Hand-over note after the visit to an assembly plant that moves kits of parts by hand.

They need a low, battery-driven guided cart that follows magnetic tape, drives under a wheeled parts trolley, couples to it, tows it to the line and leaves it there. We supply cart and trolley. Volume is 200 sets a year, at a middle price.

**What the plant fixes**
- Magnetic tape with RFID floor tags, laid as a one-way loop. Bends have a radius of 1.2 m.
- A ramp of 2 degrees between two halls.
- Parking bays of 1.1 x 0.7 m for the trolley.
- 24 V chargers.
- Indoor floors, mopped wet, 5 to 40 C.

**What they ask for**
- 500 kg of parts on the trolley, at 50 m/min or more on the level.
- Parts standing no higher than 350 mm above the floor.
- Cart no longer than 2 m. Nothing on the trolley above 1.35 m, so that people see over it.
- Cart and empty trolley together no heavier than 220 kg.
- Coupling without help, with the trolley parked up to 25 mm to either side of the line.
- A coupling that survives a jolt of 3 kN when a trolley jams.
- Four hours of running between charges.
- It must stop ahead of a person in its path. Safety to ISO 3691-4.
- Staff must be able to free a coupled cart and push it aside, even with a flat battery.
- Pickers also push the trolley by hand, from one of its narrow ends, and hang light part bags above the load.

**Our side**
We are a sheet-metal and welding shop with a small machine shop. This volume won't pay for press tools, and the carts are put together by fitters with hand tools.

# The design

**What the route asks of the cart**

The train weighs 500 kg of parts plus about 200 kg of cart and trolley. On the ramp it needs 700 x 9.81 x sin 2° = 240 N, and rolling at 2% adds 137 N. That makes 377 N. The jam of 3 kN is a separate case for the coupling.

**1. Tow the trolley, don't carry it.** Lifting the trolley would put over 5 kN on the cart's frame and wheels. The trolley needs castors anyway, so it keeps its load and the cart only pulls.

**2. Pass under it crosswise.** The trolley's frame is 500 x 880 mm. Lengthwise, its legs would leave 420 mm, too little for a cart 470 mm wide. Crosswise they leave 720 mm. The push handle stands at a narrow end.

**3. Share out the 310 mm under the load.** The parts stand on cross tubes whose tops are at 310 mm. The frame's underside is at 267, the lids are at 220, and the tallest fitting, a stop button, reaches 254.

**4. One swivelling unit with two driven wheels.** A single steered wheel needs a steering motor and puts all the pull on one tyre. Two wheels steer by their difference in speed, so the swivel needs no drive. From swivel axis to rear axle is 1,080 mm. A bend of 1.2 m asks asin(1,080/1,200) = 64° of swivel, and the unit has 90° each way.

**5. Press the tyres down with springs.** At the ramp's foot the floor falls 271 x tan 2° x 1,080/1,351 = 7.6 mm away under the drive wheels, and a rigid unit would lose its grip. Four springs give 4 x 3 N/mm x 52 mm = 624 N, and the unit's weight adds about 340 N. The tyres carry 960 N, or 870 N at the ramp's foot, with 15 mm of droop to use. They slip at about 0.6 x 960 = 580 N.

**6. Motors side by side, with chains.** Each gearmotor with brake and encoder is 232 mm long. Two end to end need 464 mm, and the sides leave 462. So they lie across the unit, one ahead of the axle and one behind, and each drives its wheel by a 26:30 chain.
- Torque: 1.27 N m x 20 x 30/26 x 0.85 = 25 N m a wheel, against 377 x 0.075/2 = 14 N m on the ramp.
- Speed: 3,000/23.1 = 130 rpm, or 61 m/min on 150 mm wheels.
- The gearboxes slide 8 mm outward for chain wear, set by a jack screw.

**7. Cables through a hollow kingpin.** Half a turn needs no slip rings. The cables rise through a 40 mm bore and run in a flat loop that winds and unwinds. Two 60 x 85 mm taper roller bearings carry the kingpin.

**8. Free the wheels with and without power.** Two cranks on self-locking worm motors raise the drive unit 15 mm. Each needs 490 N x 15 mm = 7.4 N m and has 12. With a flat battery, a lever under each brake releases it, and a rod through the trolley's catch presses the tow pin out of its pocket.

**9. A pin that needn't hit a hole.** A 30 mm pin in a 34 mm pocket would ask the cart to stop within 2 mm. Instead it stops 50 mm short, raises the pin and creeps on. The pin lifts a flap and meets an upright face, and the flap falls behind it. The pin may rise anywhere in the last 90 mm.
- A spring raises the pin and a cam lowers it, so a missed catch stalls nothing.
- Two 40 mm studs, 220 mm apart, run in a 54 mm channel and limit the trolley's slewing on its four swivel castors. A funnel finds them 30 mm to either side.
- At 3 kN the pin sees 3,000 x 58.5 mm = 176 N m above its bush, or 67 MPa.

**10. A trolley of stainless stock.** A tube 30 mm wide, 40 mm tall and 3 mm thick in each cross angle carries half the load. Spread evenly over 800 mm, that is 245 N m, about 65 MPa and 1.1 mm of sag. I allow 150 MPa for uneven loading. With all the load at mid-span it is 490 N m / 3.78 cm³ = 130 MPa, where a tube 30 mm tall would reach about 200 MPa, near yield. The castors are rated at 250 kg. Counting on three of the four gives 176 kg each. If one hangs free under a central load, though, its two neighbours take 264 kg each, 6% over their rating. Two hoops carry the handle and a ridge tube for the part bags.

**11. Power and guarding.** Two 12 V, 65 Ah blocks hold 1.56 kWh. A safety relay takes stop buttons, bumpers and scanner, and cuts drives and brakes without the controller. The scanner's long field reaches 1.7 m past the bumper. On the ramp at a friction of 0.4, the train slows at (384 + 137 - 240)/700 = 0.4 m/s². From 1 m/s it needs 0.26 + 1.25 = 1.5 m. With half the rolling drag it needs 1.9 m, more than the field, so that drag has to be measured and the speed down the ramp set by it.

**Making 200 a year**
- Chassis and covers: laser-cut and folded steel, welded and powder coated. Sides are 4 mm, most bulkheads and decks 8 mm, covers 2 mm. Inside bend radii equal the thickness.
- Guide post seats: milled and drilled after welding, since four bushes must slide on four posts together.
- Pins, axles, hubs and cams: turned C45, ground where bearings sit. The tow pin is hardened and chromed.
- Trolley: sawn tube, angle and flat bar, with laser-cut plates.
- Bumpers and tyres: simple moulds. One bumper serves both ends.
- Cable clamps: printed in nylon powder.
- Bought: gearmotors, chains, bearings, castors, batteries, switchgear and sensors.

**Assembly and service**
1. Weld and coat the chassis. Fit grommets, cable clips, castors and worm motors, then the tow pin and guide posts.
2. Build the drive unit on the bench, cables included, and lower it over the posts. Add springs and caps, then the guide studs.
3. Drop in the electrics plate, wired on the bench. Fit panel and bumpers.
4. Plug in and close the middle lid, then the front one. Put in the batteries, test every stop, close the rear lid.
5. Weld the trolley, then bolt on its braces and flap and screw in its castors.

Drive unit cables and battery leads run along the left side, nose and tow pin cables along the right. The rear lid alone frees both batteries: four screws, and one for their clamp.

**Check against the brief**
- Load of 500 kg: met on a flat floor, even with all of it at mid-span, at 130 of the 150 MPa allowed in the cross tubes, half on each. Missed where one castor hangs free, as its neighbours go 6% over their rating: the castors must be rated at 300 kg. Whether these come 120 mm high and with a stem has to be checked, as the legs have no room for a plate.
- Speed: met, 61 m/min.
- Ramp: met dry, with 0.6 x 870 = 522 N at its foot. To be tested when wet: at a friction of 0.4 the slope leaves 0.4 x 960 = 384 N for the 377 needed. If the tyres slip, they need stronger springs and a heavier nose.
- Bends: met, with 64° of the 90° of swivel.
- Load height: met, 310 mm. Cart length: met, 1,770 mm. Trolley height: met, 1,198 mm over the cable ties on the ridge.
- Parking bay: met, about 0.96 x 0.62 m with castors turned outward.
- Mass: my budget was 185 kg. The pieces add up to an estimated 200 kg, over budget but under 220. To be weighed with the pieces still to be added.
- Coupling 25 mm off line: the funnel has room for 30 mm. To be tested, since a trolley without brakes may roll ahead instead of aside. If it does, the funnel must be longer and slimmer. With the trolley 25 mm off line, a castor turned inward passes the cart's side duct with only 10 mm.
- Jolt of 3 kN: the pin holds, at 67 MPa against a yield of about 300 for C45. The catch's 3 mm stop face and the cross tubes, which take it sideways on top of their load, need a pull test. Each tube gets 1,500 N x 0.8 m / 4 = 300 N m sideways: 30 mm tall they would reach about 220 MPa and yield, 40 mm tall they reach 160. With all the load at mid-span these would yield too, at 130 MPa + 300 N m / 3.18 cm³ = 224 MPa, unless the angles welded to them take a share. That share must be worked out, or the tubes made thicker, before a pull test with that load.
- Four hours: to be tested. On the level the motors give 137 N x 1 m/s / 0.85 = 161 W, or 0.65 kWh in four hours; motor losses, controls, starts and ramps come on top. All this has to be summed and set against what the blocks give in four hours at 5 C.
- Stopping and ISO 3691-4: missed with this scanner, the rest to be tested and assessed. The scanner is bought as an obstacle sensor with no stated performance level, and the standard asks for PL d to detect people. A safety laser scanner of PL d must take its place, dearer and perhaps larger, and its response time goes into the stopping distance. Its fields must also follow the 1.2 m bends, as the present straight ones don't. The model below doesn't have this scanner yet, nor the 300 kg castors, the hand pull and the nose's ballast that this note asks for, and all four hold up its release. The bumpers guard only at creep, so the cart backs no faster than 5 m/min.
- Freeing by hand: met with power, as the motors lower the pin and lift the drive unit. Missed with a flat battery: the rod, whose hole lies under the parts, presses the pin out of its pocket, but beyond it the pin rises again to 281 mm and meets a cross tube whose underside is at 270. With the brake levers turned, cart and trolley can only be pushed aside together. The cart needs a hand pull at its side that draws the pin right down and locks it there; its way through the chassis has to be worked out. On the ramp a freed train rolls away, at 240 N against 137, so it must be chocked first.
- 24 V: met, two 12 V blocks in series; the plant has to say whether its chargers suit lead-acid and our plug. Wet floors and 5 to 40 C: a pan closes the electrics below; to be tested. The motors are open below, so their makers must confirm the sealing.
- Handle at a narrow end: met, 1,106 mm high. Rail for bags: met, at 1,178 mm.
- Price: not costed; due before release.

Other weak spots: the front castors carry only an estimated 135 N, and full pull takes most of it. On the ramp's crest the springs take another 12 N/mm x 7.6 mm x 1,080/1,351 = 73 N, more than is left, so the castors lift there under full pull: the nose needs ballast, to be sized and tested. The optical link on the lid has 17 mm under the trolley's frame, most of which the ramp's foot may use. If they touch, a flatter link is needed. In each motor plate, the wall between the gearbox recess and a screw slot is 0.96 mm at its thinnest.

design.py (build123d, millimetres) builds the pieces and their assembly, and ends with product, the parts list, where each made piece names the folder of its shop programs. Part 1 of 5:

FILE: design.py
"""Tunnel-type guided cart with its parts trolley. The cart drives toward -x; x = 0 is the face of the control panel."""

import functools
import math

from build123d import *


X, Y, Z = Vector(1, 0, 0), Vector(0, 1, 0), Vector(0, 0, 1)
PITCH = {3: 0.5, 4: 0.7, 5: 0.8, 6: 1, 8: 1.25, 10: 1.5, 12: 1.75}  # metric coarse
CLEAR = {3: 3.4, 4: 4.5, 5: 5.5, 6: 6.6, 8: 9, 10: 11}  # clearance holes


def grid(us, vs):
    """Every pair of two rows of values."""
    return [(u, v) for u in us for v in vs]


def both(value):
    return (-value, value)


def ring(circle, count, start=0):
    """Evenly spaced points on a circle of that diameter."""
    return [(circle / 2 * math.cos(a), circle / 2 * math.sin(a)) for a in (math.radians(start + 360 * k / count) for k in range(count))]


# Body
BODY_L, BODY_W = 1550, 470
SILL, TOP = 42, 198  # lower and upper edge of the sides
FRAME_T, SKIN_T, LID_T = 4, 2, 2  # sheet; each is bent at a radius of its thickness
BULKHEAD_T = 8  # also the front wall, the castor deck and the pin deck
ALLOY_T = 5  # the aluminium plates
FLANGE = 28  # of the sides
SWING_R = 217  # the lower flanges are cut back round the swivel axis, for the motors' tails with the chains fully taken up
EDGE_BREAK = 0.3  # brushed onto the cut edges of large sheet pieces that a hand meets
HALF = BODY_W / 2
INNER = HALF - FRAME_T
LEDGE_IN = HALF - FLANGE
FLOOR = SILL + FRAME_T
WALL_TOP = TOP - BULKHEAD_T  # the bulkheads end under the pin deck and the sides' bends
FRONT_END = SKIN_T + BULKHEAD_T  # the back of the front wall
SIDE_SCREWS = [*grid((93, 204), (160, 118)), (1420, 160), (1500, 160), (1450, 95)]  # x, z; each holds a cable saddle
SADDLE_RISE = 15
SIDE_PLUG_D, SIDE_PLUG_Z = 25, 80  # a key reaches the wheel's axle screw through it
LANE_Y, LANE_Z, GROMMET_D, GROMMET_BORE = 208, 155, 36, 32  # cable lanes through the bulkheads
P_CLIPS = {  # bore: side, x and z of the rubber-lined clips that grip the harness along the drive bay, 11 or more from the bridge
    22: [(-1, 535, LANE_Z)], 15: [(1, x, 146) for x in (270, 400, 530)], 4: [(-1, 370, LANE_Z)]}
P_CLIP_W, P_CLIP_WALL, P_CLIP_LEGS, P_CLIP_EAR = 12, 2.3, 1.8, 9  # DIN 3016-1: width, band with lining, both legs, and from the bore to the hole
WELD_STUD = (5, 12, 6.5, 1)  # ISO 13918 PT: thread, length, flange and its height; it leaves no mark outside
DUCT_X, DUCT_L, DUCT_DEEP, DUCT_TOP = 822, 145, 18, 245  # over the battery bay's vents, on the left side
VENTS, VENT_D = [(DUCT_X + x, 162) for x in (5, 45)], 24  # x, z
CHARGE_AT, CHARGE_SIZE, CHARGE_FLANGE = (100, 160), (37, 17, 48), (68, 26, 9)  # y, z in the rear wall, above the bumper
CHARGE_SCREWS, CHARGE_OUT = [(x, 0) for x in both(27)], 10

# Nose and control panel
NOSE_L, NOSE_TOP = 120, 121
LEDGE_L = 64
PANEL_HOLE, BARREL = 22.3, 22  # IEC 60947-5-1 mounting hole for 22 mm devices
NUT_ROOM = 40  # for a socket on the panel nuts
PANEL_SCREWS = [(-75, 176), (75, 176), (-150, 150), (150, 150)]  # y, z
LAMPS = [(-203, 157), (203, 157)]  # y, z
STOP_AT = (110, 160)  # y, z
PILOTS, PILOT_HOLE, PILOT_DEEP = [(166, 170), (145, 170)], 8, 18  # y, z: battery low, and ready
LEDGE_X = 33  # the row of controls on the ledge
START_Y, DISPLAY_Y, MODE_YS, SOUNDER_Y, RELEASE_Y = 190, 140, (-21, 21), -153, -190
CONTACTS, STOP_DEEP = (38, 20), 47  # a stop button's contact block, and its depth behind the panel's face
DISPLAY_CUT = (25, 43)
HOOD_L, HOOD_W, HOOD_TOP = 100, 84, 196
SCANNER_X, SCANNER_D, SCANNER_H = -84, 62, 69
SCANNER_FOOT = 32  # from its axis to its lead
SCANNER_SCREWS = grid((-65, -48), (148, 182))  # x, z in each cheek of the hood
RADIO_AT, RADIO_SIZE = (-62, -145), (92, 140, 26)
RADIO_SCREWS = [(0, y) for y in both(50)]
RADIO_BOSS_D, RADIO_BOSS_H = 12, 4  # on its two front corners
LIP_L, LIP_H = 90, 20
SPEAKER_AT, SPEAKER_FACE, SPEAKER_HOLE = (-69, 156), (62, 84), 50
NOSE_WAY_Z, DECK_WAY_X = 75, 50  # where the nose's leads pass the front wall and the castor deck
LEAD_HOLE, LEAD_BORE = 12, 8

# Bumpers
BUMPER_DEEP, BUMPER_H, BUMPER_END_R, BUMPER_EDGE_R = 50, NOSE_TOP - SILL, 25, 14
BUMPER_Z = (NOSE_TOP + SILL) / 2
CARRIER_L, CARRIER_H, CARRIER_SCREW_Y = 456, 50, 200
STRIP_SIZE, STRIP_LEAD_Y = (30, 450, 25), 80  # the switch strip reaches into both corners

# Lids
LID_HALF, LID_RISE = 231, 20
LID_UNDER = TOP + LID_RISE
LID_TOP = LID_UNDER + LID_T
LID_SPANS = [(LEDGE_L + 1, 469.5), (470.5, 839.5), (840.5, BODY_L)]  # the rear lid alone frees both batteries
LID_SCREW_IN, LID_SCREW_Y = 20, 218
LID_SCREWS = [grid((a + LID_SCREW_IN, b - LID_SCREW_IN), both(LID_SCREW_Y)) for a, b in LID_SPANS]
LAP_W, LAP_L = 24, 440  # under each seam
BIG_PLUG_AT, BIG_PLUG_D = (250, -170), 38
SMALL_PLUGS, SMALL_PLUG_D = [(411, -203), (1111, 195)], 16
SIDE_STOP_AT = (700, -195)  # its contacts pass the side's flange
LINK_AT, LINK_SIZE = (786, -156), (88, 95, 30)
LINK_SCREWS, LINK_LEAD = [(0, y) for y in both(30)], (-4, 0)
SOCKET_D, SOCKET_L, PLUG_D, PLUG_L, PLUG_GRIP = 12, 12, 15, 40, 8  # IEC 61076-2-101, M12: the middle lid's two leads unplug at the lid
STOP_SOCKET_DEEP, SERVICE_LOOP_Z = 40, 60  # those leads hang in loops that let the lid rise 180
HANDLE_AT, HANDLE_PITCH, HANDLE_H = (1360, -50), 110, 7
STUDS, STUD_D, STUD_TOP = [(530, 0), (750, 0)], 40, 250  # they stand 14 deep in the trolley's catch and keep it from slewing; a 2 degree crest takes 10
STUD_BAR_W, STUD_BAR_T, STUD_SINK = 40, 8, (21, 14)  # each stands on a bar across the frame and passes the lid freely
STUD_SLEEVE, STUD_BORE, STUD_WASHER = (10.5, 15.9), 16, (10.5, 20, 2)  # a steel sleeve takes the screw's preload off the acetal
STUD_BAR_SCREWS = grid(both(10), both(219))
STUD_FOOT = TOP + STUD_BAR_T

# Castors: wheel, tread, height, trail, room between the legs, axle, race
FRONT_CASTOR = (75, 25, 100, 30, 32, 8, 50)
FRONT_PLATE, FRONT_BOLTS = (77, 67), grid(both(30.75), both(25.75))
FRONT_CASTORS = [(84, y) for y in both(135)]
REAR_CASTOR = (100, 32, 125, 0, 40, 10, 56)
REAR_PLATE, REAR_BOLTS = (100, 85), grid(both(40), both(30))
REAR_AXLE_X, REAR_TRACK, REAR_DECK_L = 1465, 320, 120
REAR_CASTORS = [(REAR_AXLE_X, y) for y in both(REAR_TRACK / 2)]
TROLLEY_CASTOR = (100, 32, 120, 30, 38, 10, 60)
CASTOR_T, RACE_H = 2.5, 9
READER_SIZE, READER_DROP, READER_SCREWS = (80, 80, 30), 50, [(0, y) for y in both(30)]
READER_LEAD_X, REAR_LEG = -25, 25

# Drive unit, measured from the floor under the swivel axis
SWIVEL_X = 385
WHEEL_D, WHEEL_W, TRACK, RIM_D = 150, 40, 260, 126
RIM_GROOVES, RIM_GROOVE_W, RIM_GROOVE_D = [TRACK / 2 + y for y in both(9)], 6, 121  # they key the tyre
AXLE_Z = WHEEL_D / 2
WHEEL_IN, WHEEL_OUT = (TRACK - WHEEL_W) / 2, (TRACK + WHEEL_W) / 2
CHEEK_Y, CHEEK_T, CHEEK_XS, CHEEK_ZS = 70, 8, (-50, 158), (45, 133)
CROSS_X, CROSS_T, CROSS_TOP = 28, 15, 95
CHEEK_BOLTS = grid(both(CROSS_X + CROSS_T / 2), (60, 84))  # x, z
CHEEK_TAP, BRACKET_TAP, GUARD_TAP, AXLE_TAP, SPROCKET_TAP, ARM_TAP = 15, 9, 8, 16, 13, 13  # depths of thread
SEAT_GRIP, HUB_GRIP = 0.03, 0.02  # interference of the kingpin's cups and of the hubs' outer rings
BUSH_GRIP = 0.04  # sintered bushes come r7 outside
HUB_BEARING = (20, 47, 14)  # 6204
HUB_IN, HUB_OUT = 90, 138  # the outer faces of a wheel's two bearings
AXLE_CAP_T = 5
HUB_SPIGOT, HUB_BOSS, HUB_RECESS = 55, 78, 106
SPROCKET_BOLTS = ring(66, 4, 45)
CHAIN_PITCH, ROLLER_D, TOOTH_W = 9.525, 6.35, 5.3  # ISO 606 chain 06B-1
WHEEL_TEETH, MOTOR_TEETH, CHAIN_LINKS = 30, 26, 52
FREE_LINKS = CHAIN_LINKS - (WHEEL_TEETH + MOTOR_TEETH) / 2
CHAIN_CENTRES = CHAIN_PITCH / 4 * (FREE_LINKS + math.sqrt(FREE_LINKS**2 - 2 * ((WHEEL_TEETH - MOTOR_TEETH) / math.pi) ** 2))
CHAIN_Y = HUB_IN + TOOTH_W / 2
MOTOR_Z, MOTOR_SQUARE, MOTOR_PILOT, MOTOR_SHAFT = 85, 60, 50, 14  # 60 mm servo flange
MOTOR_BOLTS = ring(70, 4, 45)
MOTOR_X = math.sqrt(CHAIN_CENTRES**2 - (MOTOR_Z - AXLE_Z) ** 2)
GEARBOX_L, MOTOR_L, BRAKE_L, ENCODER_L = 85, 95, 32, 20
LEVER_D, LEVER_SINK, LEVER_BOSS, LEVER_LUG = 10, 10, (20, 6), (9, 4, 4)  # each brake's hand release
LEVER_L, LEVER_W, LEVER_T, LEVER_DROP = 32, 12, 5, 17  # its handle lies just below the sill, and is reached from the side
POWER_PLUG, POWER_PLUG_D, POWER_PLUG_L = (44, 19, -110), 26, 65  # M23, on the motor's inner side; the place is where the cable leaves
SIGNAL_PLUG, SIGNAL_PLUG_D, SIGNAL_PLUG_L = (9, 38, -120), 15, 50  # M12, on top, for encoder and brake
GEAR_RATIO, MOTOR_RPM, MOTOR_NM, EFFICIENCY = 20, 3000, 1.27, 0.85
TAKE_UP = (-2, 8)  # a gearbox's travel in its slots: inward to put the chain on slack, outward for 3% of wear
SLOTS_X, SLOTS_L = MOTOR_X + sum(TAKE_UP) / 2, TAKE_UP[1] - TAKE_UP[0]
SHAFT_SLOT, PILOT_SLOT, PILOT_SINK = 24, MOTOR_PILOT + 0.2, 3.5  # the shaft passes through the cheek; the pilot slides in a recess
JACK_D, JACK_L, JACK_FLATS, JACK_HEAD, JACK_NUT_H = 6, 55, 10, 4, 5.2  # a jack screw in each cross plate bears with its head on the gearbox's flange
JACK_AT = (59, 72)  # y, z: between the cheek's screws, a spanner's room from the cheek
GUARD_XS, GUARD_W, GUARD_DROP, GUARD_SCREW_XS = (-52, 172), 36, 40, (-10, 110)
TAPE_X, TAPE_SIZE, TAPE_SCREW_YS, TAPE_LEAD_Y = -172, (25, 160, 17), both(20), 55
BRACKET_SCREWS = grid(both(CROSS_X + CROSS_T / 2), both(20))
ROCKER_D, ROCKER_BUSH_D, ROCKER_STOP_DROP = 16, 22, 19
ROCKER_STOP_D, STOP_SEAT, ROCKER_STOP_HOLE = 6, 5.98, 8
KING_BEARING = (60, 85, 17, 17, 14)  # 32912: bore, outside, width in all, of the inner and of the outer ring
KING_HEAD_D, KING_FOOT, KING_FLATS, KING_FLAT_TOP = 70, 48, 49.8, CROSS_TOP + 3
KING_BORE, KING_DRAIN, KING_WAY_D, KING_WAY_Z = 40, 25, 34, 108  # the cables come in by a cross hole and rise through the bore
KING_LOW, KING_HIGH = 133, 154  # undersides of the two bearings
ARM_Z, ARM_T, ARM_D = KING_HIGH + KING_BEARING[2], 5, 90
ARM_TOP = ARM_Z + ARM_T
ARM_EDGES, ARM_LOBE_R, VANE_R = (-150, 10), 51, 100  # the angles of its two stop faces; the vane is the quarter before the second
ARM_WAY, ARM_NOTCH = 225, (33, 29)  # the angle at which the cables leave the kingpin, and the notch for them
ARM_CIRCLE, SHIM_T, ARM_DOWEL = 50, 1, (5, 16)
ARM_SCREWS, ARM_DOWEL_AT = ring(ARM_CIRCLE, 6, ARM_WAY)[1:], ring(ARM_CIRCLE, 1, ARM_WAY + 150)
HOUSING_D, HOUSING_FOOT, HOUSING_FLANGE, HOUSING_T = 100, 124, 130, 8
HOUSING_SCREWS = ring(115, 6, 30)
BUFFER_D, BUFFER_H = 20, 13
BUFFER_AT = ring(BUFFER_D / math.sin(math.radians(90 - (ARM_EDGES[1] - ARM_EDGES[0]) / 2)), 1, 180 + sum(ARM_EDGES) / 2)
SWITCH_SIZE, SWITCH_GAP, CENTRE_SWITCH_SCREWS = (30, 18, 17), 2, [(x, 0) for x in both(8)]

# The swivel's cable loop: two upright bands, the motors' outside and the signals' inside, wound like a clock spring on the bridge
LOOP_R, LOOP_PITCH, LOOP_BANDS = 78, 12, ((10, 20), (7, 19))  # radius at the arm's clamp; width and height of each band
LOOP_TURN = (34, 360 - ARM_WAY)  # radius and angle of the fixed bend from the kingpin to that clamp
LOOP_BENDS = [(98, 135), (134, 125), (112, 82)]  # the free loop with the wheels straight
GRIP_L, GRIP_H, GRIP_EAR, GRIP_SEAT, GRIP_SQUEEZE = 16, 22, 5, 15, 0.8  # the clamp at each of its ends
GRIP_SCREWS = [(0, -10), (0, LOOP_PITCH + 9)]

# Suspension and lift
BRIDGE_Z, BRIDGE_T, EAR_R = 160, 8, 26
BRIDGE_TOP = BRIDGE_Z + BRIDGE_T
BRIDGE_EDGE_R = 2  # the drive unit's cables flex over the bridge's upper edge
POST_X, POST_Y, POST_D, POST_TOP = 190, 165, 16, 172
POST_PLAY, CAP_PLAY = 0.15, 0.6
POSTS = grid(both(POST_X), both(POST_Y))
FOOT_T, FOOT_W, POST_TAPS = 8, 50, (16, 28)
FOOT_SEAT_D, FOOT_SINK = 32, 1  # the four seats are milled level in the welded frame
DROOP, LIFT = 15, 15  # the foot of a 2 degree ramp takes 7.6 of the droop
CUP_D, CUP_BORE, CUP_FOOT, CUP_TOP, POST_BUSH = 40, 32, 73, 198, (16, 22, 25)
CUP_FLOOR = CUP_FOOT + POST_BUSH[2]
CAP_H = 10
SPRING_D, SPRING_WIRE, SPRING_COILS, SPRING_FREE = 30, 3, 14, 126  # 3 N/mm, 155 N each as fitted: 960 N on the tyres, 870 N at the foot of that ramp
WAIST_X, WAIST_Y, WAIST_R, WAIST_MOUTH_X = 150, 133, 8, 20  # on the bridge's left side, where the cables leave it
LIFT_WALL_X, LIFT_WALL_FOOT, LIFT_Y = 245, 90, -65  # the rear bulkhead and cam from the swivel axis; the front ones are opposite
CAM_T, CAM_GAP, LIFT_CAM_D = 12, 5, 50
ROLLER, ROLLER_BOSS, ROLLER_TAP = (10, 30, 9), (14, 6), 11  # a 6200 ball bearing on each lift cam rolls under the pad
ROLLER_Z = CAM_T + ROLLER_BOSS[1]
LIFT_THROW = (DROOP + LIFT) / 2
PAD_SIZE = (30, 60, 5)
PAD_X = LIFT_WALL_X - CAM_GAP - ROLLER_Z - PAD_SIZE[0] / 2
PAD_SCREWS = [(-7, y) for y in both(20)]
LIFT_Z = BRIDGE_Z - PAD_SIZE[2] - ROLLER[1] / 2 - DROOP + LIFT_THROW
LIFT_ANGLE = math.degrees(math.acos(1 - DROOP / LIFT_THROW))  # from the cam's low point to where it meets its pad
WORM_BOX, WORM_END, WORM_CAN = (65, 60, 44), 30, (42, 80)
WORM_SCREWS = grid((22, -27), both(22))
WORM_SHAFT, WORM_KEY, WORM_KEY_TOP, WORM_HOLE = 12, 4, 7.8, 24  # DIN 6885 key 4 x 4
JUNCTION_AT, JUNCTION_SIZE, JUNCTION_SCREW_YS = (-95, 145), (30, 110, 50), both(40)  # y, z on the front lift bulkhead
JUNCTION_SOCKETS = grid((45, 27, 9, -9, -27, -45), both(12))

# Tow pin
PIN_X, PIN_D, PIN_STROKE = 670, 30, 50  # its guide stands 5 clear of the cam's screw
PIN_FOOT, PIN_TOP, PIN_PLAY = 118, 281, 0.06  # as raised
PIN_WALL_X, PIN_TAP, GUIDE_CAP_TAP = 721, 17, 11
GUIDE_D, GUIDE_FOOT, GUIDE_TOP, GUIDE_BORE = 50, 33, LID_UNDER - 1, 32
GUIDE_FLANGE_D, GUIDE_FLANGE_T = 80, 10
GUIDE_SCREWS, GUIDE_CAP_SCREWS = ring(66, 4, 45), ring(41, 3, 60)
PIN_BUSH, PIN_BUSH_ZS, WIPER_H = (30, 38, 30), (126, 180), 5
TONGUE_T, TONGUE_W, TONGUE_SLOT, PADDLE_YS = 8, 14, 14.4, (-80, 35)
PIN_CAM_D, PIN_THROW = 70, PIN_STROKE / 2
PIN_CAM_Z = PIN_FOOT + PIN_CAM_D / 2 - PIN_THROW
PIN_SWITCHES = [(-72, PIN_FOOT - TONGUE_T / 2 - drop) for drop in (0, PIN_STROKE)]  # y, z: outside the cam's sweep, so that they see only the tongue
HITCH_AT, HITCH_TIP = (PIN_X, 132), 24  # a light switch looks up through the lid at the coupled trolley's tag bridge
PIN_SPRING_D, PIN_SPRING_WIRE, PIN_SPRING_COILS, PIN_SPRING_FREE = 29, 1.8, 8, 125  # shot-peened; 32 N raised, 65 N lowered, on a pin of 10 N

# Batteries and electrics
BATTERY = (166, 350, 174)  # 12 V 65 Ah block
POLE_AT, POLE_STEP, POLE_SIZE, BOOT_WALL = (63, 155), 24, (16, 12), 3
WELL_X, WELL_L, WELL_FOOT, WELL_TAB = 975, 348, 27, 26
BATTERY_Z = WELL_FOOT + FRAME_T
CUSHION, CUSHION_GIVE = (40, 50, 6), 2  # foam under the clamp, squeezed by a third
CLAMP_Z, CLAMP_W, CLAMP_SCREW_X = BATTERY_Z + BATTERY[2] + CUSHION[2] - CUSHION_GIVE, 60, WELL_L / 2 + 16
CLAMP_NOSE, CLAMP_PLAY, KEEPER_TOP = (10, 20), 0.6, LID_UNDER - 1.5  # the clamp's front end hooks into a slot of the well
PLATE_X, PLATE_SIZE, BAR_W, BAR_T = 1288, (224, 400), 30, 5
PAN_TOP = 118  # the pan closes the floor under the electrics, and walls them off from the rear wheels
PLATE_Z = SILL + SKIN_T + BAR_T
PLATE_TOP = PLATE_Z + ALLOY_T
PLATE_SCREWS = grid(both((PLATE_SIZE[0] - BAR_W) / 2), both(188))
DRIVER_YS, DRIVER_SIZE, DRIVER_SCREW_X = (-155, -100), (140, 40, 90), 78
RAIL_Y, RAIL_L, RAIL_SCREW_X = -15, 220, 70
RAIL_W, RAIL_H = 35, 7.5  # EN 60715 top-hat rail
MODULE_L = 80
MODULES = {  # x, width, height
    "terminals": (-90, 40, 50), "fuse": (-56, 27, 70), "branches": (-30, 24, 60), "contactor": (5, 45, 80), "relay": (51, 45, 90), "converter": (92, 35, 85)}
BOARD_Y, BOARD_SIZE, BOARD_T, BOARD_RISE = 110, (170, 110), 1.6, 10
BOARD_HOLES = grid(both(79), both(49)) + [(27, y) for y in both(32)]
SOCKETS = {  # the board's keyed plugs
    "nose": (-52, 47), "pin up": (-22, 47), "pin down": (-7, 47), "swivel": (8, 47), "tape": (25, 47), "link": (43, 47), "reader": (61, 47), "hitch": (68, 28),
    "supply": (-62, -46), "rear lift": (-34, -46), "front lift": (-7, -46), "pin motor": (17, -46), "safety": (40, -46), "drivers": (60, -46), "fields": (70, -27)}
MOTOR_RETURN_AT = (-2, -4, 0)  # at the safety plug's ground pin
ISOLATOR_AT = (-100, 165)  # y, z in the rear wall

# Trolley, measured from the floor under the middle of its frame
FRAME_L, FRAME_W, ANGLE_LEG, BAR = 500, 880, 30, 3
FRAME_Z = 267
FRAME_TOP, FRAME_FLOOR = FRAME_Z + ANGLE_LEG, FRAME_Z + BAR
BEAM, BEAM_H, BEAM_L = 30, 40, 830  # the cross tubes stand upright: 130 MPa with all the load at mid-span
BEAM_IN, BEAM_TOP = FRAME_L / 2 - BAR - BEAM, FRAME_FLOOR + BEAM_H
TROLLEY_YAW = 2  # about the tow pin
LEG_SIZE, LEG_WALL, LEG_FOOT_T = (40, 80), 2, 12
LEG_Z = TROLLEY_CASTOR[2] + LEG_FOOT_T
LEGS = grid(both((FRAME_L - LEG_SIZE[0]) / 2), both((FRAME_W - LEG_SIZE[1]) / 2))
NEAR_D, FAR_D, TUBE_WALL = 25, 19, 2  # the near hoop is the push handle
HOOP_X = (FRAME_L - NEAR_D) / 2
NEAR_Y, FAR_Y = -(FRAME_W + NEAR_D) / 2, FRAME_W / 2 - BAR - FAR_D / 2
NEAR_FOOT, NEAR_TOP, FAR_TOP = 235, 1106, 1170
NEAR_PIVOT, FAR_PIVOT, RIDGE_Z = 727, 790, 1178
HOOP_BAR_ZS, HOOP_BAR_H = (432, 870), 40
BRACE_W, LUG_H, LUG_T, RIDGE_PLUG_L = 30, 70, 8, 20
RIDGE_X = HOOP_X + FAR_D / 2 + LUG_T  # the ridge's ends, between the short braces
TIE_XS, TIE_W, TIE_T = (200, 238), 5, 1.3  # round the ridge
KNEE_RUN, KNEE_RISE, KNEE_W = 106, 130, 28
FENDER_GAP, FENDER_YS = 42, (*both((FRAME_W - BAR) / 2), *both(136))
CATCH_Y, CATCH_W = -32, 60
CATCH_FOOT, CATCH_TOP = 236, 295  # 16 over the lid: at the foot of a 2 degree ramp the loaded catch comes 12.1 nearer
CATCH_IN = CATCH_W / 2 - BAR
FUNNEL_L, FUNNEL_ANGLE = 92, 15  # its mouth is 100 wide, and finds the studs 30 to either side
FUNNEL_FOOT = 239  # 19 over the lid, of which that ramp and the load take 13.5
POCKET_X, POCKET_L, PUSH_HOLE = 80, 34, 10  # takes the tow pin; a rod through the hole presses it down by hand
RAMP_L, RAMP_ANGLE, RAMP_FOOT = 100, 15, STUD_TOP + 6  # ramp and flap pass over the studs
FLAP_L, FLAP_RISE, FLAP_EAR, FLAP_ANGLE, FLAP_SWING = 97, 10, 10, 17, 18  # it stays 14 over the rear stud, which comes 11.2 nearer on that ramp
FLAP_RIB, FLAP_RIB_END = 45, 2  # its ears run on as ribs, against the trolley's push in braking
FLAP_SLEEVE, FLAP_PLAY, FLAP_REST_IN = 10, 0.5, 15
FLAP_TIP = Vector(-FLAP_L, 0, FLAP_RISE + BAR).rotate(Axis.Y, -FLAP_ANGLE)
FLAP_PIVOT = Vector(POCKET_X + POCKET_L / 2 - FLAP_TIP.X, 0, 276)
FLAP_REST = FLAP_PIVOT + Vector(FLAP_REST_IN - FLAP_L, 0, FLAP_RISE - 2.5).rotate(Axis.Y, -FLAP_ANGLE)  # the tips of two M5 screws
STRAKE_Y, STRAKE_Z, STRAKE_W = 188, 275, 60
TAG_X, TAG_Y, TAG_BRIDGE_W, TAG_SIZE = 90, 100, 60, (40, 70, 16)
TAG_SCREWS = [(0, y) for y in both(22)]
CARD_SIZE, CARD_Z = (70, 130), 550
MARKER_X, MARKER_SIZE, MARKER_T = 32, (55, 190), 1


def place(at, z=Z, x=None):
    """A place with its z and x axes."""
    return Location(Plane(origin=at, x_dir=x, z_dir=z))


def block(xs, ys, zs, mode=Mode.ADD):
    """A box between two values on each axis."""
    with Locations(tuple(sum(pair) / 2 for pair in (xs, ys, zs))):
        Box(*(abs(b - a) for a, b in (xs, ys, zs)), mode=mode)


def rods(spots, way, d, length, mode=Mode.ADD):
    """Round bars from these points."""
    with Locations(*[place(spot, way) for spot in spots]):
        Cylinder(d / 2, length, align=(Align.CENTER, Align.CENTER, Align.MIN), mode=mode)


def drill(spots, way, d, depth):
    """Holes from these points."""
    rods(spots, way, d, depth, Mode.SUBTRACT)


def tap(spots, way, d, depth):
    """Blind tapped holes; the core is drilled three pitches deeper."""
    drill(spots, way, d, depth)
    drill(spots, way, d - PITCH[d], depth + 3 * PITCH[d])


def level(spots, z, shift=(0, 0)):
    """Points of a plan at one height."""
    return [(x + shift[0], y + shift[1], z) for x, y in spots]


def upright(spots, x):
    """Points of a bulkhead at one x."""
    return [(x, y, z) for y, z in spots]


def folded(line, t):
    """The section of sheet that is folded along these points of its middle, with inside radii of one thickness."""
    line = [Vector(*p) for p in line]
    ways = [(b - a).normalized() for a, b in zip(line, line[1:])]
    lefts = [Z.cross(way) for way in ways]
    mitres = [lefts[0], *[(a + b) / (1 + a.dot(b)) for a, b in zip(lefts, lefts[1:])], lefts[-1]]
    with BuildSketch(mode=Mode.PRIVATE) as section:
        Polygon(*[p - m * t / 2 for p, m in zip(line, mitres)], *[p + m * t / 2 for p, m in zip(line, mitres)][::-1], align=None)
        for p, m, a, b in zip(line[1:], mitres[1:], ways, ways[1:]):
            inward = m * math.copysign(t / 2, a.cross(b).Z)
            for corner, radius in ((p + inward, t), (p - inward, 2 * t)):
                fillet(section.vertices().sort_by_distance(corner)[0], radius)
    return section.face()


def turned(points):
    """The half section of a round piece from (r, z) corners; a third number chamfers that corner."""
    corners = []
    for before, here, after in zip(points[-1:] + points[:-1], points, points[1:] + points[:1]):
        at = Vector(here[0], 0, here[1])
        corners += [at + (Vector(p[0], 0, p[1]) - at).normalized() * here[2] for p in (before, after)] if len(here) > 2 else [at]
    return Face(Wire.make_polygon(corners))


def hood_shape(xs, ys, top, foot, t, ends):
    """A cover: a top with both sides folded down, and those ends (-1, 1) folded in between them."""
    xs, ys = sorted(xs), sorted(ys)
    inset, mid = 2.5 * t, top - t / 2
    span = [xs[0] + inset * (-1 in ends), xs[1] - inset * (1 in ends)]
    with BuildPart(mode=Mode.PRIVATE) as cover:
        section = folded([(ys[0] + t / 2, foot), (ys[0] + t / 2, mid), (ys[1] - t / 2, mid), (ys[1] - t / 2, foot)], t)
        extrude(Plane.YZ.offset(span[0]) * section, span[1] - span[0], dir=X)
        for way in ends:
            edge, root = xs[way > 0], span[way > 0]
            section = folded([(root - way, mid), (edge - way * t / 2, mid), (edge - way * t / 2, foot)], t)
            extrude(Plane.XZ.offset(-ys[0] - inset) * section, ys[1] - ys[0] - 2 * inset, dir=Y)
            for y, inward in zip(ys, (t, -t)):  # the sides run on to close the corners
                block((edge, root), (y, y + inward), (foot, top - inset))
    return cover.part


def deburred(blank, t, holes=False):
    """A piece of sheet with the cut edges of its outline broken on both faces, and those of its holes if they stay open."""
    with BuildPart() as piece:
        add(blank)
        skins = [face for face in piece.faces() if 2 * face.area > t * sum(edge.length for edge in face.edges())]
        rims = [edge for face in skins for edge in (face if holes else face.outer_wire()).edges()]
        chamfer([edge for edge in rims if rims.count(edge) == 1], EDGE_BREAK)
    return piece.part


# Chassis


def side_shape(side):
    """A channel from end wall to end wall; side is -1 on the left."""
    web, low, high = side * (HALF - FRAME_T / 2), SILL + FRAME_T / 2, TOP - FRAME_T / 2
    with BuildPart() as channel:
        section = folded([(side * LEDGE_IN, low), (web, low), (web, high), (side * LEDGE_IN, high)], FRAME_T)
        extrude(Plane.YZ.offset(FRONT_END) * section, BODY_L - FRAME_T - FRONT_END, dir=X)
        through = lambda spots, d: drill([(x, side * INNER, z) for x, z in spots], Y * side, d, FRAME_T)
        through(SIDE_SCREWS, CLEAR[5])
        through([(SWIVEL_X, SIDE_PLUG_Z)], SIDE_PLUG_D)
        drill([(SWIVEL_X, 0, SILL)], Z, 2 * SWING_R, FRAME_T)
        drill([(x, y, TOP) for lid in LID_SCREWS for x, y in lid if y * side > 0], -Z, 4, FRAME_T)
        drill([(at + x, y, TOP) for at, _ in STUDS for x, y in STUD_BAR_SCREWS if y * side > 0], -Z, 6, FRAME_T)
        if side < 0:
            through(VENTS, VENT_D)
    return channel.part


def make_left_side():
    return deburred(side_shape(-1), FRAME_T)


def make_right_side():
    return deburred(side_shape(1), FRAME_T)


def front_wall_blank():
    with BuildPart() as wall:
        block((0, BULKHEAD_T), both(HALF), (SILL, TOP - SKIN_T))
        drill(upright([*LAMPS, STOP_AT], 0), X, NUT_ROOM, BULKHEAD_T)
        drill(upright(PILOTS, 0), X, LEAD_HOLE, BULKHEAD_T)
        drill([(0, 0, NOSE_WAY_Z)], X, GROMMET_D, BULKHEAD_T)
        drill(upright(PANEL_SCREWS, 0), X, 4, BULKHEAD_T)
    return wall.part


def make_front_wall():
    return deburred(front_wall_blank(), BULKHEAD_T)


def rear_wall_blank():
    with BuildPart() as wall:
        block((0, FRAME_T), both(HALF), (SILL, TOP))
        drill([(0, *ISOLATOR_AT)], X, PANEL_HOLE, FRAME_T)
        with BuildSketch(Plane.YZ):
            with Locations(CHARGE_AT):
                RectangleRounded(CHARGE_SIZE[0] + 1, CHARGE_SIZE[1] + 1, 2)
        extrude(amount=FRAME_T, mode=Mode.SUBTRACT)
        drill([(0, CHARGE_AT[0] + y, CHARGE_AT[1]) for y, _ in CHARGE_SCREWS], X, CLEAR[4], FRAME_T)
        drill([(0, -STRIP_LEAD_Y, BUMPER_Z)], X, LEAD_HOLE, FRAME_T)
        drill([(0, y, BUMPER_Z) for y in both(CARRIER_SCREW_Y)], X, CLEAR[4], FRAME_T)
    return wall.part


def make_rear_wall():
    return deburred(rear_wall_blank(), FRAME_T)


def nose_blank():
    with BuildPart() as nose:
        add(hood_shape((-NOSE_L, SKIN_T), both(HALF), NOSE_TOP, SILL, SKIN_T, (-1,)))
        drill(level(RADIO_SCREWS, NOSE_TOP, RADIO_AT), -Z, CLEAR[4], SKIN_T)
        drill(level([(SCANNER_X + SCANNER_FOOT, 0), RADIO_AT], NOSE_TOP), -Z, LEAD_HOLE, SKIN_T)
        drill([(*SPEAKER_AT, NOSE_TOP)], -Z, SPEAKER_HOLE, SKIN_T)
        drill([(-NOSE_L, STRIP_LEAD_Y, BUMPER_Z)], X, LEAD_HOLE, SKIN_T)
        drill([(-NOSE_L, y, BUMPER_Z) for y in both(CARRIER_SCREW_Y)], X, CLEAR[4], SKIN_T)
    return nose.part


def make_nose():
    return deburred(nose_blank(), SKIN_T)


def make_radio_lip():
    with BuildPart() as lip:
        block((-SKIN_T, 0), both(LIP_L / 2), (0, LIP_H))
        fillet(lip.edges().filter_by(Axis.X).group_by(Axis.Z)[-1], 8)
    return lip.part


def make_duct():
    """Built lying on its open face; +x is its top."""
    with BuildPart() as duct:
        add(hood_shape((SILL + 2 * FRAME_T, DUCT_TOP), both(DUCT_L / 2), DUCT_DEEP, 0, SKIN_T, (1,)))
    return duct.part


def make_castor_deck():
    with BuildPart() as deck:
        block((FRONT_END, SWIVEL_X - LIFT_WALL_X - BULKHEAD_T), both(INNER), (0, BULKHEAD_T))
        drill([spot for at in FRONT_CASTORS for spot in level(FRONT_BOLTS, 0, at)], Z, 8, BULKHEAD_T)
        drill([(DECK_WAY_X, 0, 0)], Z, GROMMET_D, BULKHEAD_T)
    return deck.part


def worm_spots(y, z, way):
    """Where a worm motor's screws pass a bulkhead; its can points along y * way."""
    return [(y - way * u, z + v) for u, v in WORM_SCREWS]


def lift_bulkhead_blank():
    with BuildPart() as wall:
        block((0, BULKHEAD_T), both(INNER), (LIFT_WALL_FOOT, WALL_TOP))
        drill([(0, y, LANE_Z) for y in both(LANE_Y)], X, GROMMET_D, BULKHEAD_T)
        drill([(0, LIFT_Y, LIFT_Z)], X, WORM_HOLE, BULKHEAD_T)
        drill(upright(worm_spots(LIFT_Y, LIFT_Z, -1), 0), X, CLEAR[5], BULKHEAD_T)
        drill([(0, y - JUNCTION_AT[0], JUNCTION_AT[1]) for y in JUNCTION_SCREW_YS], X, CLEAR[4], BULKHEAD_T)
        with BuildSketch(Plane.YZ):  # lets a driver reach the pin motor
            with Locations((2.5, PIN_CAM_Z)):
                RectangleRounded(63, 58, 6)
        extrude(amount=BULKHEAD_T, mode=Mode.SUBTRACT)
    return wall.part


def make_lift_bulkhead():
    return deburred(lift_bulkhead_blank(), BULKHEAD_T)


def pin_bulkhead_blank():
    with BuildPart() as wall:
        block((0, BULKHEAD_T), both(INNER), (FLOOR + 5, WALL_TOP))
        drill([(0, y, LANE_Z) for y in both(LANE_Y)], X, GROMMET_D, BULKHEAD_T)
        drill([(0, 0, PIN_CAM_Z)], X, WORM_HOLE, BULKHEAD_T)
        drill(upright(worm_spots(0, PIN_CAM_Z, 1), 0), X, CLEAR[5], BULKHEAD_T)
        drill(upright(PIN_SWITCHES, 0), X, 12, BULKHEAD_T)  # M12 x 1
    return wall.part


def make_pin_bulkhead():
    return deburred(pin_bulkhead_blank(), BULKHEAD_T)


def make_pin_deck():
    with BuildPart() as deck:
        block((SWIVEL_X + LIFT_WALL_X - PIN_X, PIN_WALL_X + BULKHEAD_T - PIN_X), both(LEDGE_IN), (0, BULKHEAD_T))
        drill([(0, 0, 0)], Z, GUIDE_D + 0.4, BULKHEAD_T)
        drill(level(GUIDE_SCREWS, 0), Z, 6, BULKHEAD_T)
        drill([(HITCH_AT[0] - PIN_X, HITCH_AT[1], 0)], Z, 12, BULKHEAD_T)  # M12 x 1
        with BuildSketch():  # room for the stop button's contacts and their plug
            with Locations((SIDE_STOP_AT[0] - PIN_X, -LEDGE_IN)):
                RectangleRounded(CONTACTS[0] + 6, 150, 4)
        extrude(amount=BULKHEAD_T, mode=Mode.SUBTRACT)
    return deck.part


def foot_blank():
    with BuildPart() as blank:
        with BuildSketch():
            Circle(FOOT_W / 2)
            Rectangle(FOOT_W, INNER - FRAME_T - POST_Y, align=(Align.CENTER, Align.MIN))
        extrude(amount=FOOT_T)
    return blank.part


def make_post_foot():
    with BuildPart() as foot:
        add(foot_blank())
        drill([(0, 0, FOOT_T)], -Z, FOOT_SEAT_D, FOOT_SINK)
        drill([(0, 0, 0)], Z, CLEAR[10], FOOT_T)
    return foot.part


def battery_well_blank():
    """A dropped floor whose ends are the two battery bulkheads."""
    wall, low = WELL_L / 2 - FRAME_T / 2, WELL_FOOT + FRAME_T / 2
    flat, lip = BATTERY[1] / 2 - FRAME_T, BATTERY[1] / 2 + 1.5 * FRAME_T
    with BuildPart() as well:
        extrude(Plane.XZ * folded([(-wall, WALL_TOP), (-wall, low), (wall, low), (wall, WALL_TOP)], FRAME_T), flat, both=True)
        extrude(Plane.YZ * folded([(-lip, low + 24), (-lip, low), (lip, low), (lip, low + 24)], FRAME_T), WELL_L / 2 - 3 * FRAME_T, both=True)
        for way in (-1, 1):
            block((way * WELL_L / 2, way * (WELL_L / 2 - FRAME_T)), both(INNER), (FLOOR + 5, WALL_TOP))
        tab = [(wall, WALL_TOP - 1), (wall, CLAMP_Z - FRAME_T / 2), (WELL_L / 2 + WELL_TAB, CLAMP_Z - FRAME_T / 2)]
        extrude(Plane.XZ * folded(tab, FRAME_T), CLAMP_W / 2, both=True)
        keeper = (-WELL_L / 2, FRAME_T - WELL_L / 2)
        block(keeper, both(CLAMP_W / 2), (WALL_TOP, KEEPER_TOP))
        block(keeper, both((CLAMP_NOSE[1] + CLAMP_PLAY) / 2), (CLAMP_Z - CLAMP_PLAY, CLAMP_Z + FRAME_T), Mode.SUBTRACT)
        drill([(-WELL_L / 2, y, LANE_Z) for y in both(LANE_Y)], X, GROMMET_D, WELL_L)
        drill([(CLAMP_SCREW_X, 0, CLAMP_Z)], -Z, 4, FRAME_T)
    return well.part


def make_battery_well():
    return deburred(battery_well_blank(), FRAME_T)


def floor_pan_blank():
    low, wall = SILL + SKIN_T / 2, REAR_AXLE_X - REAR_DECK_L / 2 - SKIN_T / 2
    with BuildPart() as pan:
        extrude(Plane.XZ * folded([(WELL_X + WELL_L / 2, low), (wall, low), (wall, PAN_TOP)], SKIN_T), LEDGE_IN, both=True)
        block((wall - SKIN_T / 2, wall + SKIN_T / 2), both(INNER), (FLOOR + 5, PAN_TOP))
        drill(level(PLATE_SCREWS, SILL, (PLATE_X, 0)), Z, 8, SKIN_T)
    return pan.part


def make_floor_pan():
    return deburred(floor_pan_blank(), SKIN_T, holes=True)


def make_floor_bar():
    with BuildPart() as bar:
        block(both(BAR_W / 2), both(LEDGE_IN), (0, BAR_T))
        drill([(0, y, 0) for x, y in PLATE_SCREWS if x > 0], Z, 5, BAR_T)
    return bar.part


def make_rear_deck():
    leg, mid = REAR_DECK_L / 2 - FRAME_T / 2, FRAME_T / 2
    with BuildPart() as deck:
        extrude(Plane.XZ * folded([(-leg, -REAR_LEG), (-leg, mid), (leg, mid), (leg, -REAR_LEG)], FRAME_T), INNER, both=True)
        drill([spot for _, y in REAR_CASTORS for spot in level(REAR_BOLTS, 0, (0, y))], Z, CLEAR[8], FRAME_T)
        drill(level(READER_SCREWS, 0), Z, CLEAR[5], FRAME_T)
        drill([(READER_LEAD_X, 0, 0)], Z, LEAD_HOLE, FRAME_T)
    return deck.part


# Covers


def control_panel_blank():
    with BuildPart() as panel:
        section = folded([(SKIN_T / 2, NOSE_TOP), (SKIN_T / 2, TOP + SKIN_T / 2), (LEDGE_L, TOP + SKIN_T / 2)], SKIN_T)
        extrude(Plane.XZ * section, HALF, both=True)
        drill(upright([*LAMPS, STOP_AT], 0), X, PANEL_HOLE, SKIN_T)
        drill(upright(PILOTS, 0), X, PILOT_HOLE, SKIN_T)
        drill(upright(PANEL_SCREWS, 0), X, CLEAR[4], SKIN_T)
        drill([(LEDGE_X, y, TOP) for y in (START_Y, *MODE_YS, SOUNDER_Y, RELEASE_Y)], Z, PANEL_HOLE, SKIN_T)
        with Locations((LEDGE_X, DISPLAY_Y, TOP)):
            Box(*DISPLAY_CUT, 3 * SKIN_T, mode=Mode.SUBTRACT)
    return panel.part


def make_control_panel():
    return deburred(control_panel_blank(), SKIN_T)


def make_hood():
    with BuildPart() as hood:
        add(hood_shape((-HOOD_L, 0), both(HOOD_W / 2), HOOD_TOP, NOSE_TOP, SKIN_T, ()))
        with BuildSketch(Plane.XZ):  # the cheeks fall back from the beam, and have a slot to see the scanner's lamps by
            Polygon((-HOOD_L, HOOD_TOP - 18), (-HOOD_L, NOSE_TOP), (22 - HOOD_L, NOSE_TOP), align=None)
            with Locations((-34, NOSE_TOP + 26)):
                SlotOverall(34, 7, rotation=90)
        extrude(amount=HOOD_W, both=True, mode=Mode.SUBTRACT)
        drill([(x, -HOOD_W / 2, z) for x, z in SCANNER_SCREWS], Y, CLEAR[4], HOOD_W)
    return hood.part


def lid_shape(number, ends, holes):
    """One of the three lids, in the cart's x; holes: (points, diameter)."""
    with BuildPart() as lid:
        add(hood_shape(LID_SPANS[number], both(LID_HALF), LID_RISE + LID_T, 0, LID_T, ends))
        for spots, d in [(LID_SCREWS[number], CLEAR[4]), *holes]:
            drill(level(spots, LID_RISE), Z, d, LID_T)
    return lid.part


def front_lid_blank():
    return lid_shape(0, (-1,), [([BIG_PLUG_AT], BIG_PLUG_D), (SMALL_PLUGS[:1], SMALL_PLUG_D)])


def make_front_lid():
    return deburred(front_lid_blank(), LID_T)


def middle_lid_blank():
    under_link = lambda spots: [(LINK_AT[0] + x, LINK_AT[1] + y) for x, y in spots]
    return lid_shape(1, (), [([(PIN_X, 0)], PIN_D + 3), (STUDS, STUD_D + 3), ([SIDE_STOP_AT], PANEL_HOLE), (under_link(LINK_SCREWS), CLEAR[4]),
                             (under_link([LINK_LEAD]), PLUG_D + 1), ([HITCH_AT], LEAD_HOLE)])


def make_middle_lid():
    return deburred(middle_lid_blank(), LID_T)


def rear_lid_blank():
    return lid_shape(2, (1,), [(SMALL_PLUGS[1:], SMALL_PLUG_D), ([(HANDLE_AT[0], HANDLE_AT[1] + y) for y in both(HANDLE_PITCH / 2)], CLEAR[4])])


def make_rear_lid():
    return deburred(rear_lid_blank(), LID_T)


def make_lid_lap():
    return flat_shape(LAP_W, LAP_L, LID_T)

def make_stud_bar():
    with BuildPart() as bar:
        with BuildSketch():
            RectangleRounded(STUD_BAR_W, 2 * (LID_HALF - 2 * LID_T), 4)
        extrude(amount=STUD_BAR_T)
        drill([(0, 0, 0)], Z, 10, STUD_BAR_T)
        drill(level(STUD_BAR_SCREWS, 0), Z, CLEAR[6], STUD_BAR_T)
    return bar.part


STUD_SEAT = STUD_TOP - STUD_SINK[1]
STUD = [(STUD_BORE / 2, STUD_FOOT), (STUD_D / 2, STUD_FOOT, 0.5), (STUD_D / 2, STUD_TOP, 1), (STUD_SINK[0] / 2, STUD_TOP, 0.5), (STUD_SINK[0] / 2, STUD_SEAT), (STUD_BORE / 2, STUD_SEAT)]


def make_guide_stud():
    with BuildPart() as stud:
        revolve(turned(STUD), Axis.Z)
    return stud.part


def bumper_shape():
    """The outside of a bumper; its back is x = 0."""
    with BuildPart(mode=Mode.PRIVATE) as cushion:
        block((-BUMPER_DEEP, 0), both(HALF), both(BUMPER_H / 2))
        fillet(cushion.edges().filter_by(Axis.Z).group_by(Axis.X)[0], BUMPER_END_R)
        fillet([e for e in cushion.edges() if abs(e.center().Z) > BUMPER_H / 2 - 0.1 and e.center().X < -0.1], BUMPER_EDGE_R)
    return cushion.part


def make_bumper():
    with BuildPart() as bumper:
        add(bumper_shape())
        with BuildSketch(Plane.YZ):  # recess for the carrier
            RectangleRounded(CARRIER_L + 1, CARRIER_H + 1, 6)
        extrude(amount=-ALLOY_T, mode=Mode.SUBTRACT)
        with BuildSketch(Plane.YZ):  # channel for the switch strip
            RectangleRounded(STRIP_SIZE[1] + 2, STRIP_SIZE[2] + 2, 2)
        extrude(amount=-ALLOY_T - STRIP_SIZE[0], mode=Mode.SUBTRACT)
    return bumper.part


def make_bumper_carrier():
    with BuildPart() as carrier:
        with BuildSketch(Plane.YZ):
            RectangleRounded(CARRIER_L, CARRIER_H, 6)
        extrude(amount=-ALLOY_T)
        drill([(0, y, 0) for y in both(CARRIER_SCREW_Y)], -X, 4, ALLOY_T)
        drill([(0, STRIP_LEAD_Y, 0)], -X, LEAD_HOLE, ALLOY_T)
    return carrier.part


def make_battery_clamp():
    """With its one screw out it is drawn back; the rear battery then lifts out, and the front one slides back and follows."""
    front, back = FRAME_T + 1 - WELL_L / 2, WELL_L / 2 + WELL_TAB
    with BuildPart() as clamp:
        with BuildSketch():
            with Locations((front, 0)):
                RectangleRounded(back - front, CLAMP_W, 6, align=(Align.MIN, Align.CENTER))
                RectangleRounded(2 * CLAMP_NOSE[0], CLAMP_NOSE[1], 3)
        extrude(amount=FRAME_T)
        drill([(CLAMP_SCREW_X, 0, 0)], Z, CLEAR[4], FRAME_T)
    return clamp.part


DRIVER_SCREWS = grid(both(DRIVER_SCREW_X), DRIVER_YS)
RAIL_SCREWS = [(x, RAIL_Y) for x in both(RAIL_SCREW_X)]


def make_electrics_plate():
    with BuildPart() as plate:
        with BuildSketch():
            RectangleRounded(*PLATE_SIZE, 6)
        extrude(amount=ALLOY_T)
        drill(level(PLATE_SCREWS, 0), Z, CLEAR[5], ALLOY_T)
        drill(level(DRIVER_SCREWS + RAIL_SCREWS, 0), Z, 4, ALLOY_T)
        drill(level(BOARD_HOLES, 0, (0, BOARD_Y)), Z, 3, ALLOY_T)
    return plate.part


def make_control_board():
    with BuildPart() as board:
        block(both(BOARD_SIZE[0] / 2), both(BOARD_SIZE[1] / 2), (0, BOARD_T))
        drill(level(BOARD_HOLES, 0), Z, 3.2, BOARD_T)
    return board.part


# Suspension and lift

BRIDGE_PAD_SCREWS = [(way * (PAD_X + x), way * (LIFT_Y + y)) for way in (1, -1) for x, y in PAD_SCREWS]


def along_bends(start, bends):
    """Places along left-hand bends (radius, angle), three to a bend; each heads along its x."""
    places = [start]
    for radius, angle in bends:
        for _ in range(3):
            places.append(places[-1] * Pos(0, radius, 0) * Rot(0, 0, angle / 3) * Pos(0, -radius, 0))
    return places


def spot(frame, *xyz):
    return (frame * Pos(*xyz)).position


ARM_GRIP = Pos(0, -LOOP_R, 0)
TURN_WAY = along_bends(ARM_GRIP * Pos(-GRIP_L / 2, 0, 0), [(LOOP_TURN[0], -LOOP_TURN[1])])[::-1]
LOOP_WAY = along_bends(ARM_GRIP * Pos(GRIP_L / 2, 0, 0), LOOP_BENDS)
BRIDGE_GRIP = LOOP_WAY[-1] * Pos(GRIP_L / 2, 0, 0)
SWITCH_SEAT = Rot(0, 0, ARM_EDGES[1]) * Pos(0, -VANE_R - SWITCH_GAP - SWITCH_SIZE[1] / 2, 0)


def bridge_blank():
    """Nothing stands on it where the cable loop slides."""
    edge = POST_Y + EAR_R
    mouth = [tuple(spot(BRIDGE_GRIP, GRIP_L / 2 + 1, y, 0))[:2] for y in (-LOOP_PITCH - WAIST_R, 2 * LOOP_PITCH + 2)]  # the cables pass from their clamp into free air
    waist = [(-WAIST_X, -WAIST_Y), *mouth, (WAIST_MOUTH_X, -WAIST_Y), (WAIST_X, -WAIST_Y)]
    with BuildPart() as bridge:
        with BuildSketch() as outline:
            RectangleRounded(2 * (POST_X + EAR_R), 2 * edge, EAR_R)
            Polygon((-WAIST_X, -edge - 1), (WAIST_X, -edge - 1), *waist[::-1], align=None, mode=Mode.SUBTRACT)
            fillet([outline.vertices().sort_by_distance((*corner, 0))[0] for corner in (*waist, *grid(both(WAIST_X), [-edge]))], WAIST_R)
        extrude(amount=BRIDGE_T)
        drill([(0, 0, 0)], Z, HOUSING_D + 0.4, BRIDGE_T)
        drill(level(POSTS, 0), Z, CUP_D + 0.2, BRIDGE_T)
        drill(level(HOUSING_SCREWS, 0), Z, 6, BRIDGE_T)
        drill(level(BUFFER_AT, 0), Z, 8, BRIDGE_T)
        drill([spot(frame, *xy, 0) for frame, screws in ((BRIDGE_GRIP, GRIP_SCREWS), (SWITCH_SEAT, CENTRE_SWITCH_SCREWS)) for xy in screws], Z, 4, BRIDGE_T)
        drill(level(BRIDGE_PAD_SCREWS, 0), Z, 4, BRIDGE_T)
    return bridge.part


def make_bridge():
    blank = bridge_blank()
    with BuildPart() as bridge:
        add(blank)
        fillet(bridge.faces().sort_by(Axis.Z)[-1].outer_wire().edges(), BRIDGE_EDGE_R)
    return bridge.part


def make_cable_clamp():
    """The two bands run along x; its screws draw it down on them until it seats."""
    ys = [y for _, y in GRIP_SCREWS]
    with BuildPart() as clamp:
        block(both(GRIP_L / 2), (ys[0] - GRIP_EAR, ys[1] + GRIP_EAR), (0, GRIP_H))
        fillet(clamp.edges().filter_by(Axis.Z), 2)
        with BuildSketch(Plane.YZ):
            for k, (wide, high) in enumerate(LOOP_BANDS):
                with Locations((k * LOOP_PITCH, 0)):
                    SlotOverall(2 * (high - GRIP_SQUEEZE), wide, rotation=90)
        extrude(amount=GRIP_L, both=True, mode=Mode.SUBTRACT)
        fillet([e for e in clamp.edges() if abs(e.center().X) > GRIP_L / 2 - 0.1 and ys[0] < e.center().Y < ys[1] and 0 < e.center().Z < GRIP_H - 1], 1.2)  # flared mouths
        drill(level(GRIP_SCREWS, 0), Z, CLEAR[4], GRIP_H)
        drill(level(GRIP_SCREWS, GRIP_SEAT), Z, 7.6, GRIP_H)
    return clamp.part


def make_wear_pad():
    with BuildPart() as pad:
        with BuildSketch():
            RectangleRounded(*PAD_SIZE[:2], 3)
        extrude(amount=-PAD_SIZE[2])
        drill(level(PAD_SCREWS, 0), -Z, CLEAR[4], PAD_SIZE[2])
    return pad.part


CUP = [(POST_BUSH[1] / 2, CUP_FOOT, 0.5), (CUP_D / 2, CUP_FOOT, 1), (CUP_D / 2, BRIDGE_TOP), (CUP_D / 2 + 3, BRIDGE_TOP), (CUP_D / 2 + 3, BRIDGE_TOP + 4, 0.5), (CUP_D / 2, BRIDGE_TOP + 4),
       (CUP_D / 2, CUP_TOP, 0.5), (CUP_BORE / 2, CUP_TOP, 1), (CUP_BORE / 2, CUP_FLOOR), (POST_BUSH[1] / 2, CUP_FLOOR)]


def make_spring_cup():
    with BuildPart() as cup:
        revolve(turned(CUP), Axis.Z)
    return cup.part


POST_FOOT, POST_R, CAP_R = FLOOR + FOOT_T - FOOT_SINK, (POST_D - POST_PLAY) / 2, (CUP_BORE - CAP_PLAY) / 2
POST = [(0, POST_FOOT), (14, POST_FOOT, 0.5), (14, CUP_FOOT - DROOP, 0.5), (POST_R, CUP_FOOT - DROOP), (POST_R, POST_TOP, 1), (0, POST_TOP)]


def make_guide_post():
    with BuildPart() as post:
        revolve(turned(POST), Axis.Z)
        tap([(0, 0, POST_FOOT)], Z, 10, POST_TAPS[0])
        tap([(0, 0, POST_TOP)], -Z, 8, POST_TAPS[1])
    return post.part


POST_CAP = [(CLEAR[8] / 2, 0), (CAP_R, 0, 1), (CAP_R, CAP_H, 0.5), (CLEAR[8] / 2, CAP_H)]


def make_post_cap():
    with BuildPart() as cap:  # seats the spring and guides the cup's mouth
        revolve(turned(POST_CAP), Axis.Z)
    return cap.part


def coil_shape(d, wire, length):
    with BuildPart() as coil:
        rods([(0, 0, 0)], Z, d, length)
        drill([(0, 0, 0)], Z, d - 2 * wire, length)
    return coil.part


def make_suspension_spring():
    return coil_shape(SPRING_D, SPRING_WIRE, POST_TOP - CUP_FLOOR)


def cam_shape(section, throw):
    """A cam about its disc's middle; the shaft lies at -x."""
    with BuildPart() as cam:
        revolve(turned(section), Axis.Z)
        drill([(-throw, 0, 0)], Z, WORM_SHAFT, CAM_T)
        block((-throw, WORM_KEY_TOP - throw), both(WORM_KEY / 2), (0, CAM_T), Mode.SUBTRACT)
    return cam.part


ROLLER_END = ROLLER_Z + ROLLER[2] - 0.5
LIFT_CAM = [(0, 0), (LIFT_CAM_D / 2, 0, 0.5), (LIFT_CAM_D / 2, CAM_T, 0.5), (ROLLER_BOSS[0] / 2, CAM_T), (ROLLER_BOSS[0] / 2, ROLLER_Z), (ROLLER[0] / 2, ROLLER_Z), (ROLLER[0] / 2, ROLLER_END, 0.5), (0, ROLLER_END)]
